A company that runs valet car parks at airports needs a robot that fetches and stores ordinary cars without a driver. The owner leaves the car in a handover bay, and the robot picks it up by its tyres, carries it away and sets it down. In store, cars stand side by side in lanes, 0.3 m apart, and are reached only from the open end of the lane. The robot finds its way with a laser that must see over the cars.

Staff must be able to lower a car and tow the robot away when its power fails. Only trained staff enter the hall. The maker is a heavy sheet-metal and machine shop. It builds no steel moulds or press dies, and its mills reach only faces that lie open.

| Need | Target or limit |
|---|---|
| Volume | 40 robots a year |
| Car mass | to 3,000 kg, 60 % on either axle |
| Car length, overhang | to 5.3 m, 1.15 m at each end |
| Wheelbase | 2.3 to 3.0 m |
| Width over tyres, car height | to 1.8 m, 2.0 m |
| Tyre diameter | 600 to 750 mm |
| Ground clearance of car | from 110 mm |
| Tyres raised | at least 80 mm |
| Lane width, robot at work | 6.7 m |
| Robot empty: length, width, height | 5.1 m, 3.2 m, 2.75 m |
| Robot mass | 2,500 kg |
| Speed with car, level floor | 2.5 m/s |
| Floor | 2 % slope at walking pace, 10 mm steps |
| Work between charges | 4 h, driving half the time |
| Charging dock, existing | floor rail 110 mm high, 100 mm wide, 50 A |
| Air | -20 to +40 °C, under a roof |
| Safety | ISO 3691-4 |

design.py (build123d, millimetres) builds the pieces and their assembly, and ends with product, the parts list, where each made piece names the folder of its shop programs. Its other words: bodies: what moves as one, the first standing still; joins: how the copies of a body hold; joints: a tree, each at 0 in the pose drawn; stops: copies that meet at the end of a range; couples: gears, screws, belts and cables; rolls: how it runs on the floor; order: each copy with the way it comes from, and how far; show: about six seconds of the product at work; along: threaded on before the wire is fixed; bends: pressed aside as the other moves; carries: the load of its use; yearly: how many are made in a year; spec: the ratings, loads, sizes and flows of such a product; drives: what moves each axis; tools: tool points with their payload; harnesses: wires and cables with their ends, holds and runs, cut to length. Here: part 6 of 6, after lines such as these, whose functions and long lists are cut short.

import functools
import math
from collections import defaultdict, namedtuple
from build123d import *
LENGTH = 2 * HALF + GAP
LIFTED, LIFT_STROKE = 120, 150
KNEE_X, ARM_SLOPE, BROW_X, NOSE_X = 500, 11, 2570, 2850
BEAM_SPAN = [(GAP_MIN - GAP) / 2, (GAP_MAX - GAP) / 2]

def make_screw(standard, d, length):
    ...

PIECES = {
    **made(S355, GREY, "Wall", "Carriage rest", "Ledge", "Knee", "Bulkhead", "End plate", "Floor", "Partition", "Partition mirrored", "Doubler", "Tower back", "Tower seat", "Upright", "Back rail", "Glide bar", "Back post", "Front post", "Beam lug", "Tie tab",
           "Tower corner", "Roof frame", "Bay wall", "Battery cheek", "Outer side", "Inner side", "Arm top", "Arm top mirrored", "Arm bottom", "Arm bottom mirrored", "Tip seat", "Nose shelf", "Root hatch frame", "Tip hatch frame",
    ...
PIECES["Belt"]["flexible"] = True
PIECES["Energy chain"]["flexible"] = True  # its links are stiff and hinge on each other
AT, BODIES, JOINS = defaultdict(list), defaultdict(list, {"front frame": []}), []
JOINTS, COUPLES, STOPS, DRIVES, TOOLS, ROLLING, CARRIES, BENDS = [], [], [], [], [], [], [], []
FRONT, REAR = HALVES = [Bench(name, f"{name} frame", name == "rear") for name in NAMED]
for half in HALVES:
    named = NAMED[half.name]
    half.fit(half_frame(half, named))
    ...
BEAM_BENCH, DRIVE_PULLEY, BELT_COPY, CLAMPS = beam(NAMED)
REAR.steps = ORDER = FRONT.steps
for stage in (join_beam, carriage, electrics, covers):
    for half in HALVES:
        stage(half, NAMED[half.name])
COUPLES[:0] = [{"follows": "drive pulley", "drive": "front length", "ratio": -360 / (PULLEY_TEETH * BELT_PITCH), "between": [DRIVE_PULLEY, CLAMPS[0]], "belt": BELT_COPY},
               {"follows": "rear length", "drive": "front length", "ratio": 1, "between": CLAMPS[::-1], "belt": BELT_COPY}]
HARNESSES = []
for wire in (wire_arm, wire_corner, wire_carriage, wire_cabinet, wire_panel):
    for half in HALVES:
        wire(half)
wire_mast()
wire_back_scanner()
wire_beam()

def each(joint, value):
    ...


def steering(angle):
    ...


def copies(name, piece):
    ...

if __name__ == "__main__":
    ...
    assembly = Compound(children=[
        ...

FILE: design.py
        *copies("Button screw M6x25", make_screw("ISO7380", 6, 25)),  # Button screw M6x25
        *copies("Hex bolt M8x35", make_screw("ISO4017", 8, 35)),  # Hex bolt M8x35
        *copies("Hex bolt M12x30", make_screw("ISO4017", 12, 30)),  # Hex bolt M12x30
        *copies("Sunk screw M10x30", make_screw("ISO10642", 10, 30)),  # Sunk screw M10x30
        *copies("Sunk screw M12x30", make_screw("ISO10642", 12, 30)),  # Sunk screw M12x30
    ])

product = {
    "name": "Side-loading car parking robot",
    "yearly": 40,
    "pieces": PIECES,
    "bodies": dict(BODIES),
    "joins": JOINS,
    "joints": JOINTS,
    "stops": STOPS,
    "couples": COUPLES,
    "bends": BENDS,
    "drives": DRIVES,
    "tools": TOOLS,
    "rolls": {"along": [0, 1, 0], "wheels": ROLLING},
    "carries": CARRIES,
    "harnesses": HARNESSES,
    "order": ORDER,
    "show": [
        {"move": {"roll": 900}, "seconds": 1.2},
        {"move": each("lift", -LIFTED), "seconds": 0.8},
        {"move": {**each("outer fork", -240), **each("inner fork", 200), **steering(90)}, "seconds": 1},
        {"move": steering(0), "seconds": 0.6},
        {"move": {"front length": BEAM_SPAN[0]}, "seconds": 1},
        {"move": {"front length": 0}, "seconds": 0.8},
        {"move": {**each("outer fork", 0), **each("inner fork", 0)}, "seconds": 0.8},
        {"move": each("lift", 0), "seconds": 0.8},
        {"move": {"roll": 0}, "seconds": 1},
    ],
    "spec": {"size": [NOSE_X, LENGTH, None], "grams": 2500000, "volts": 48},
}
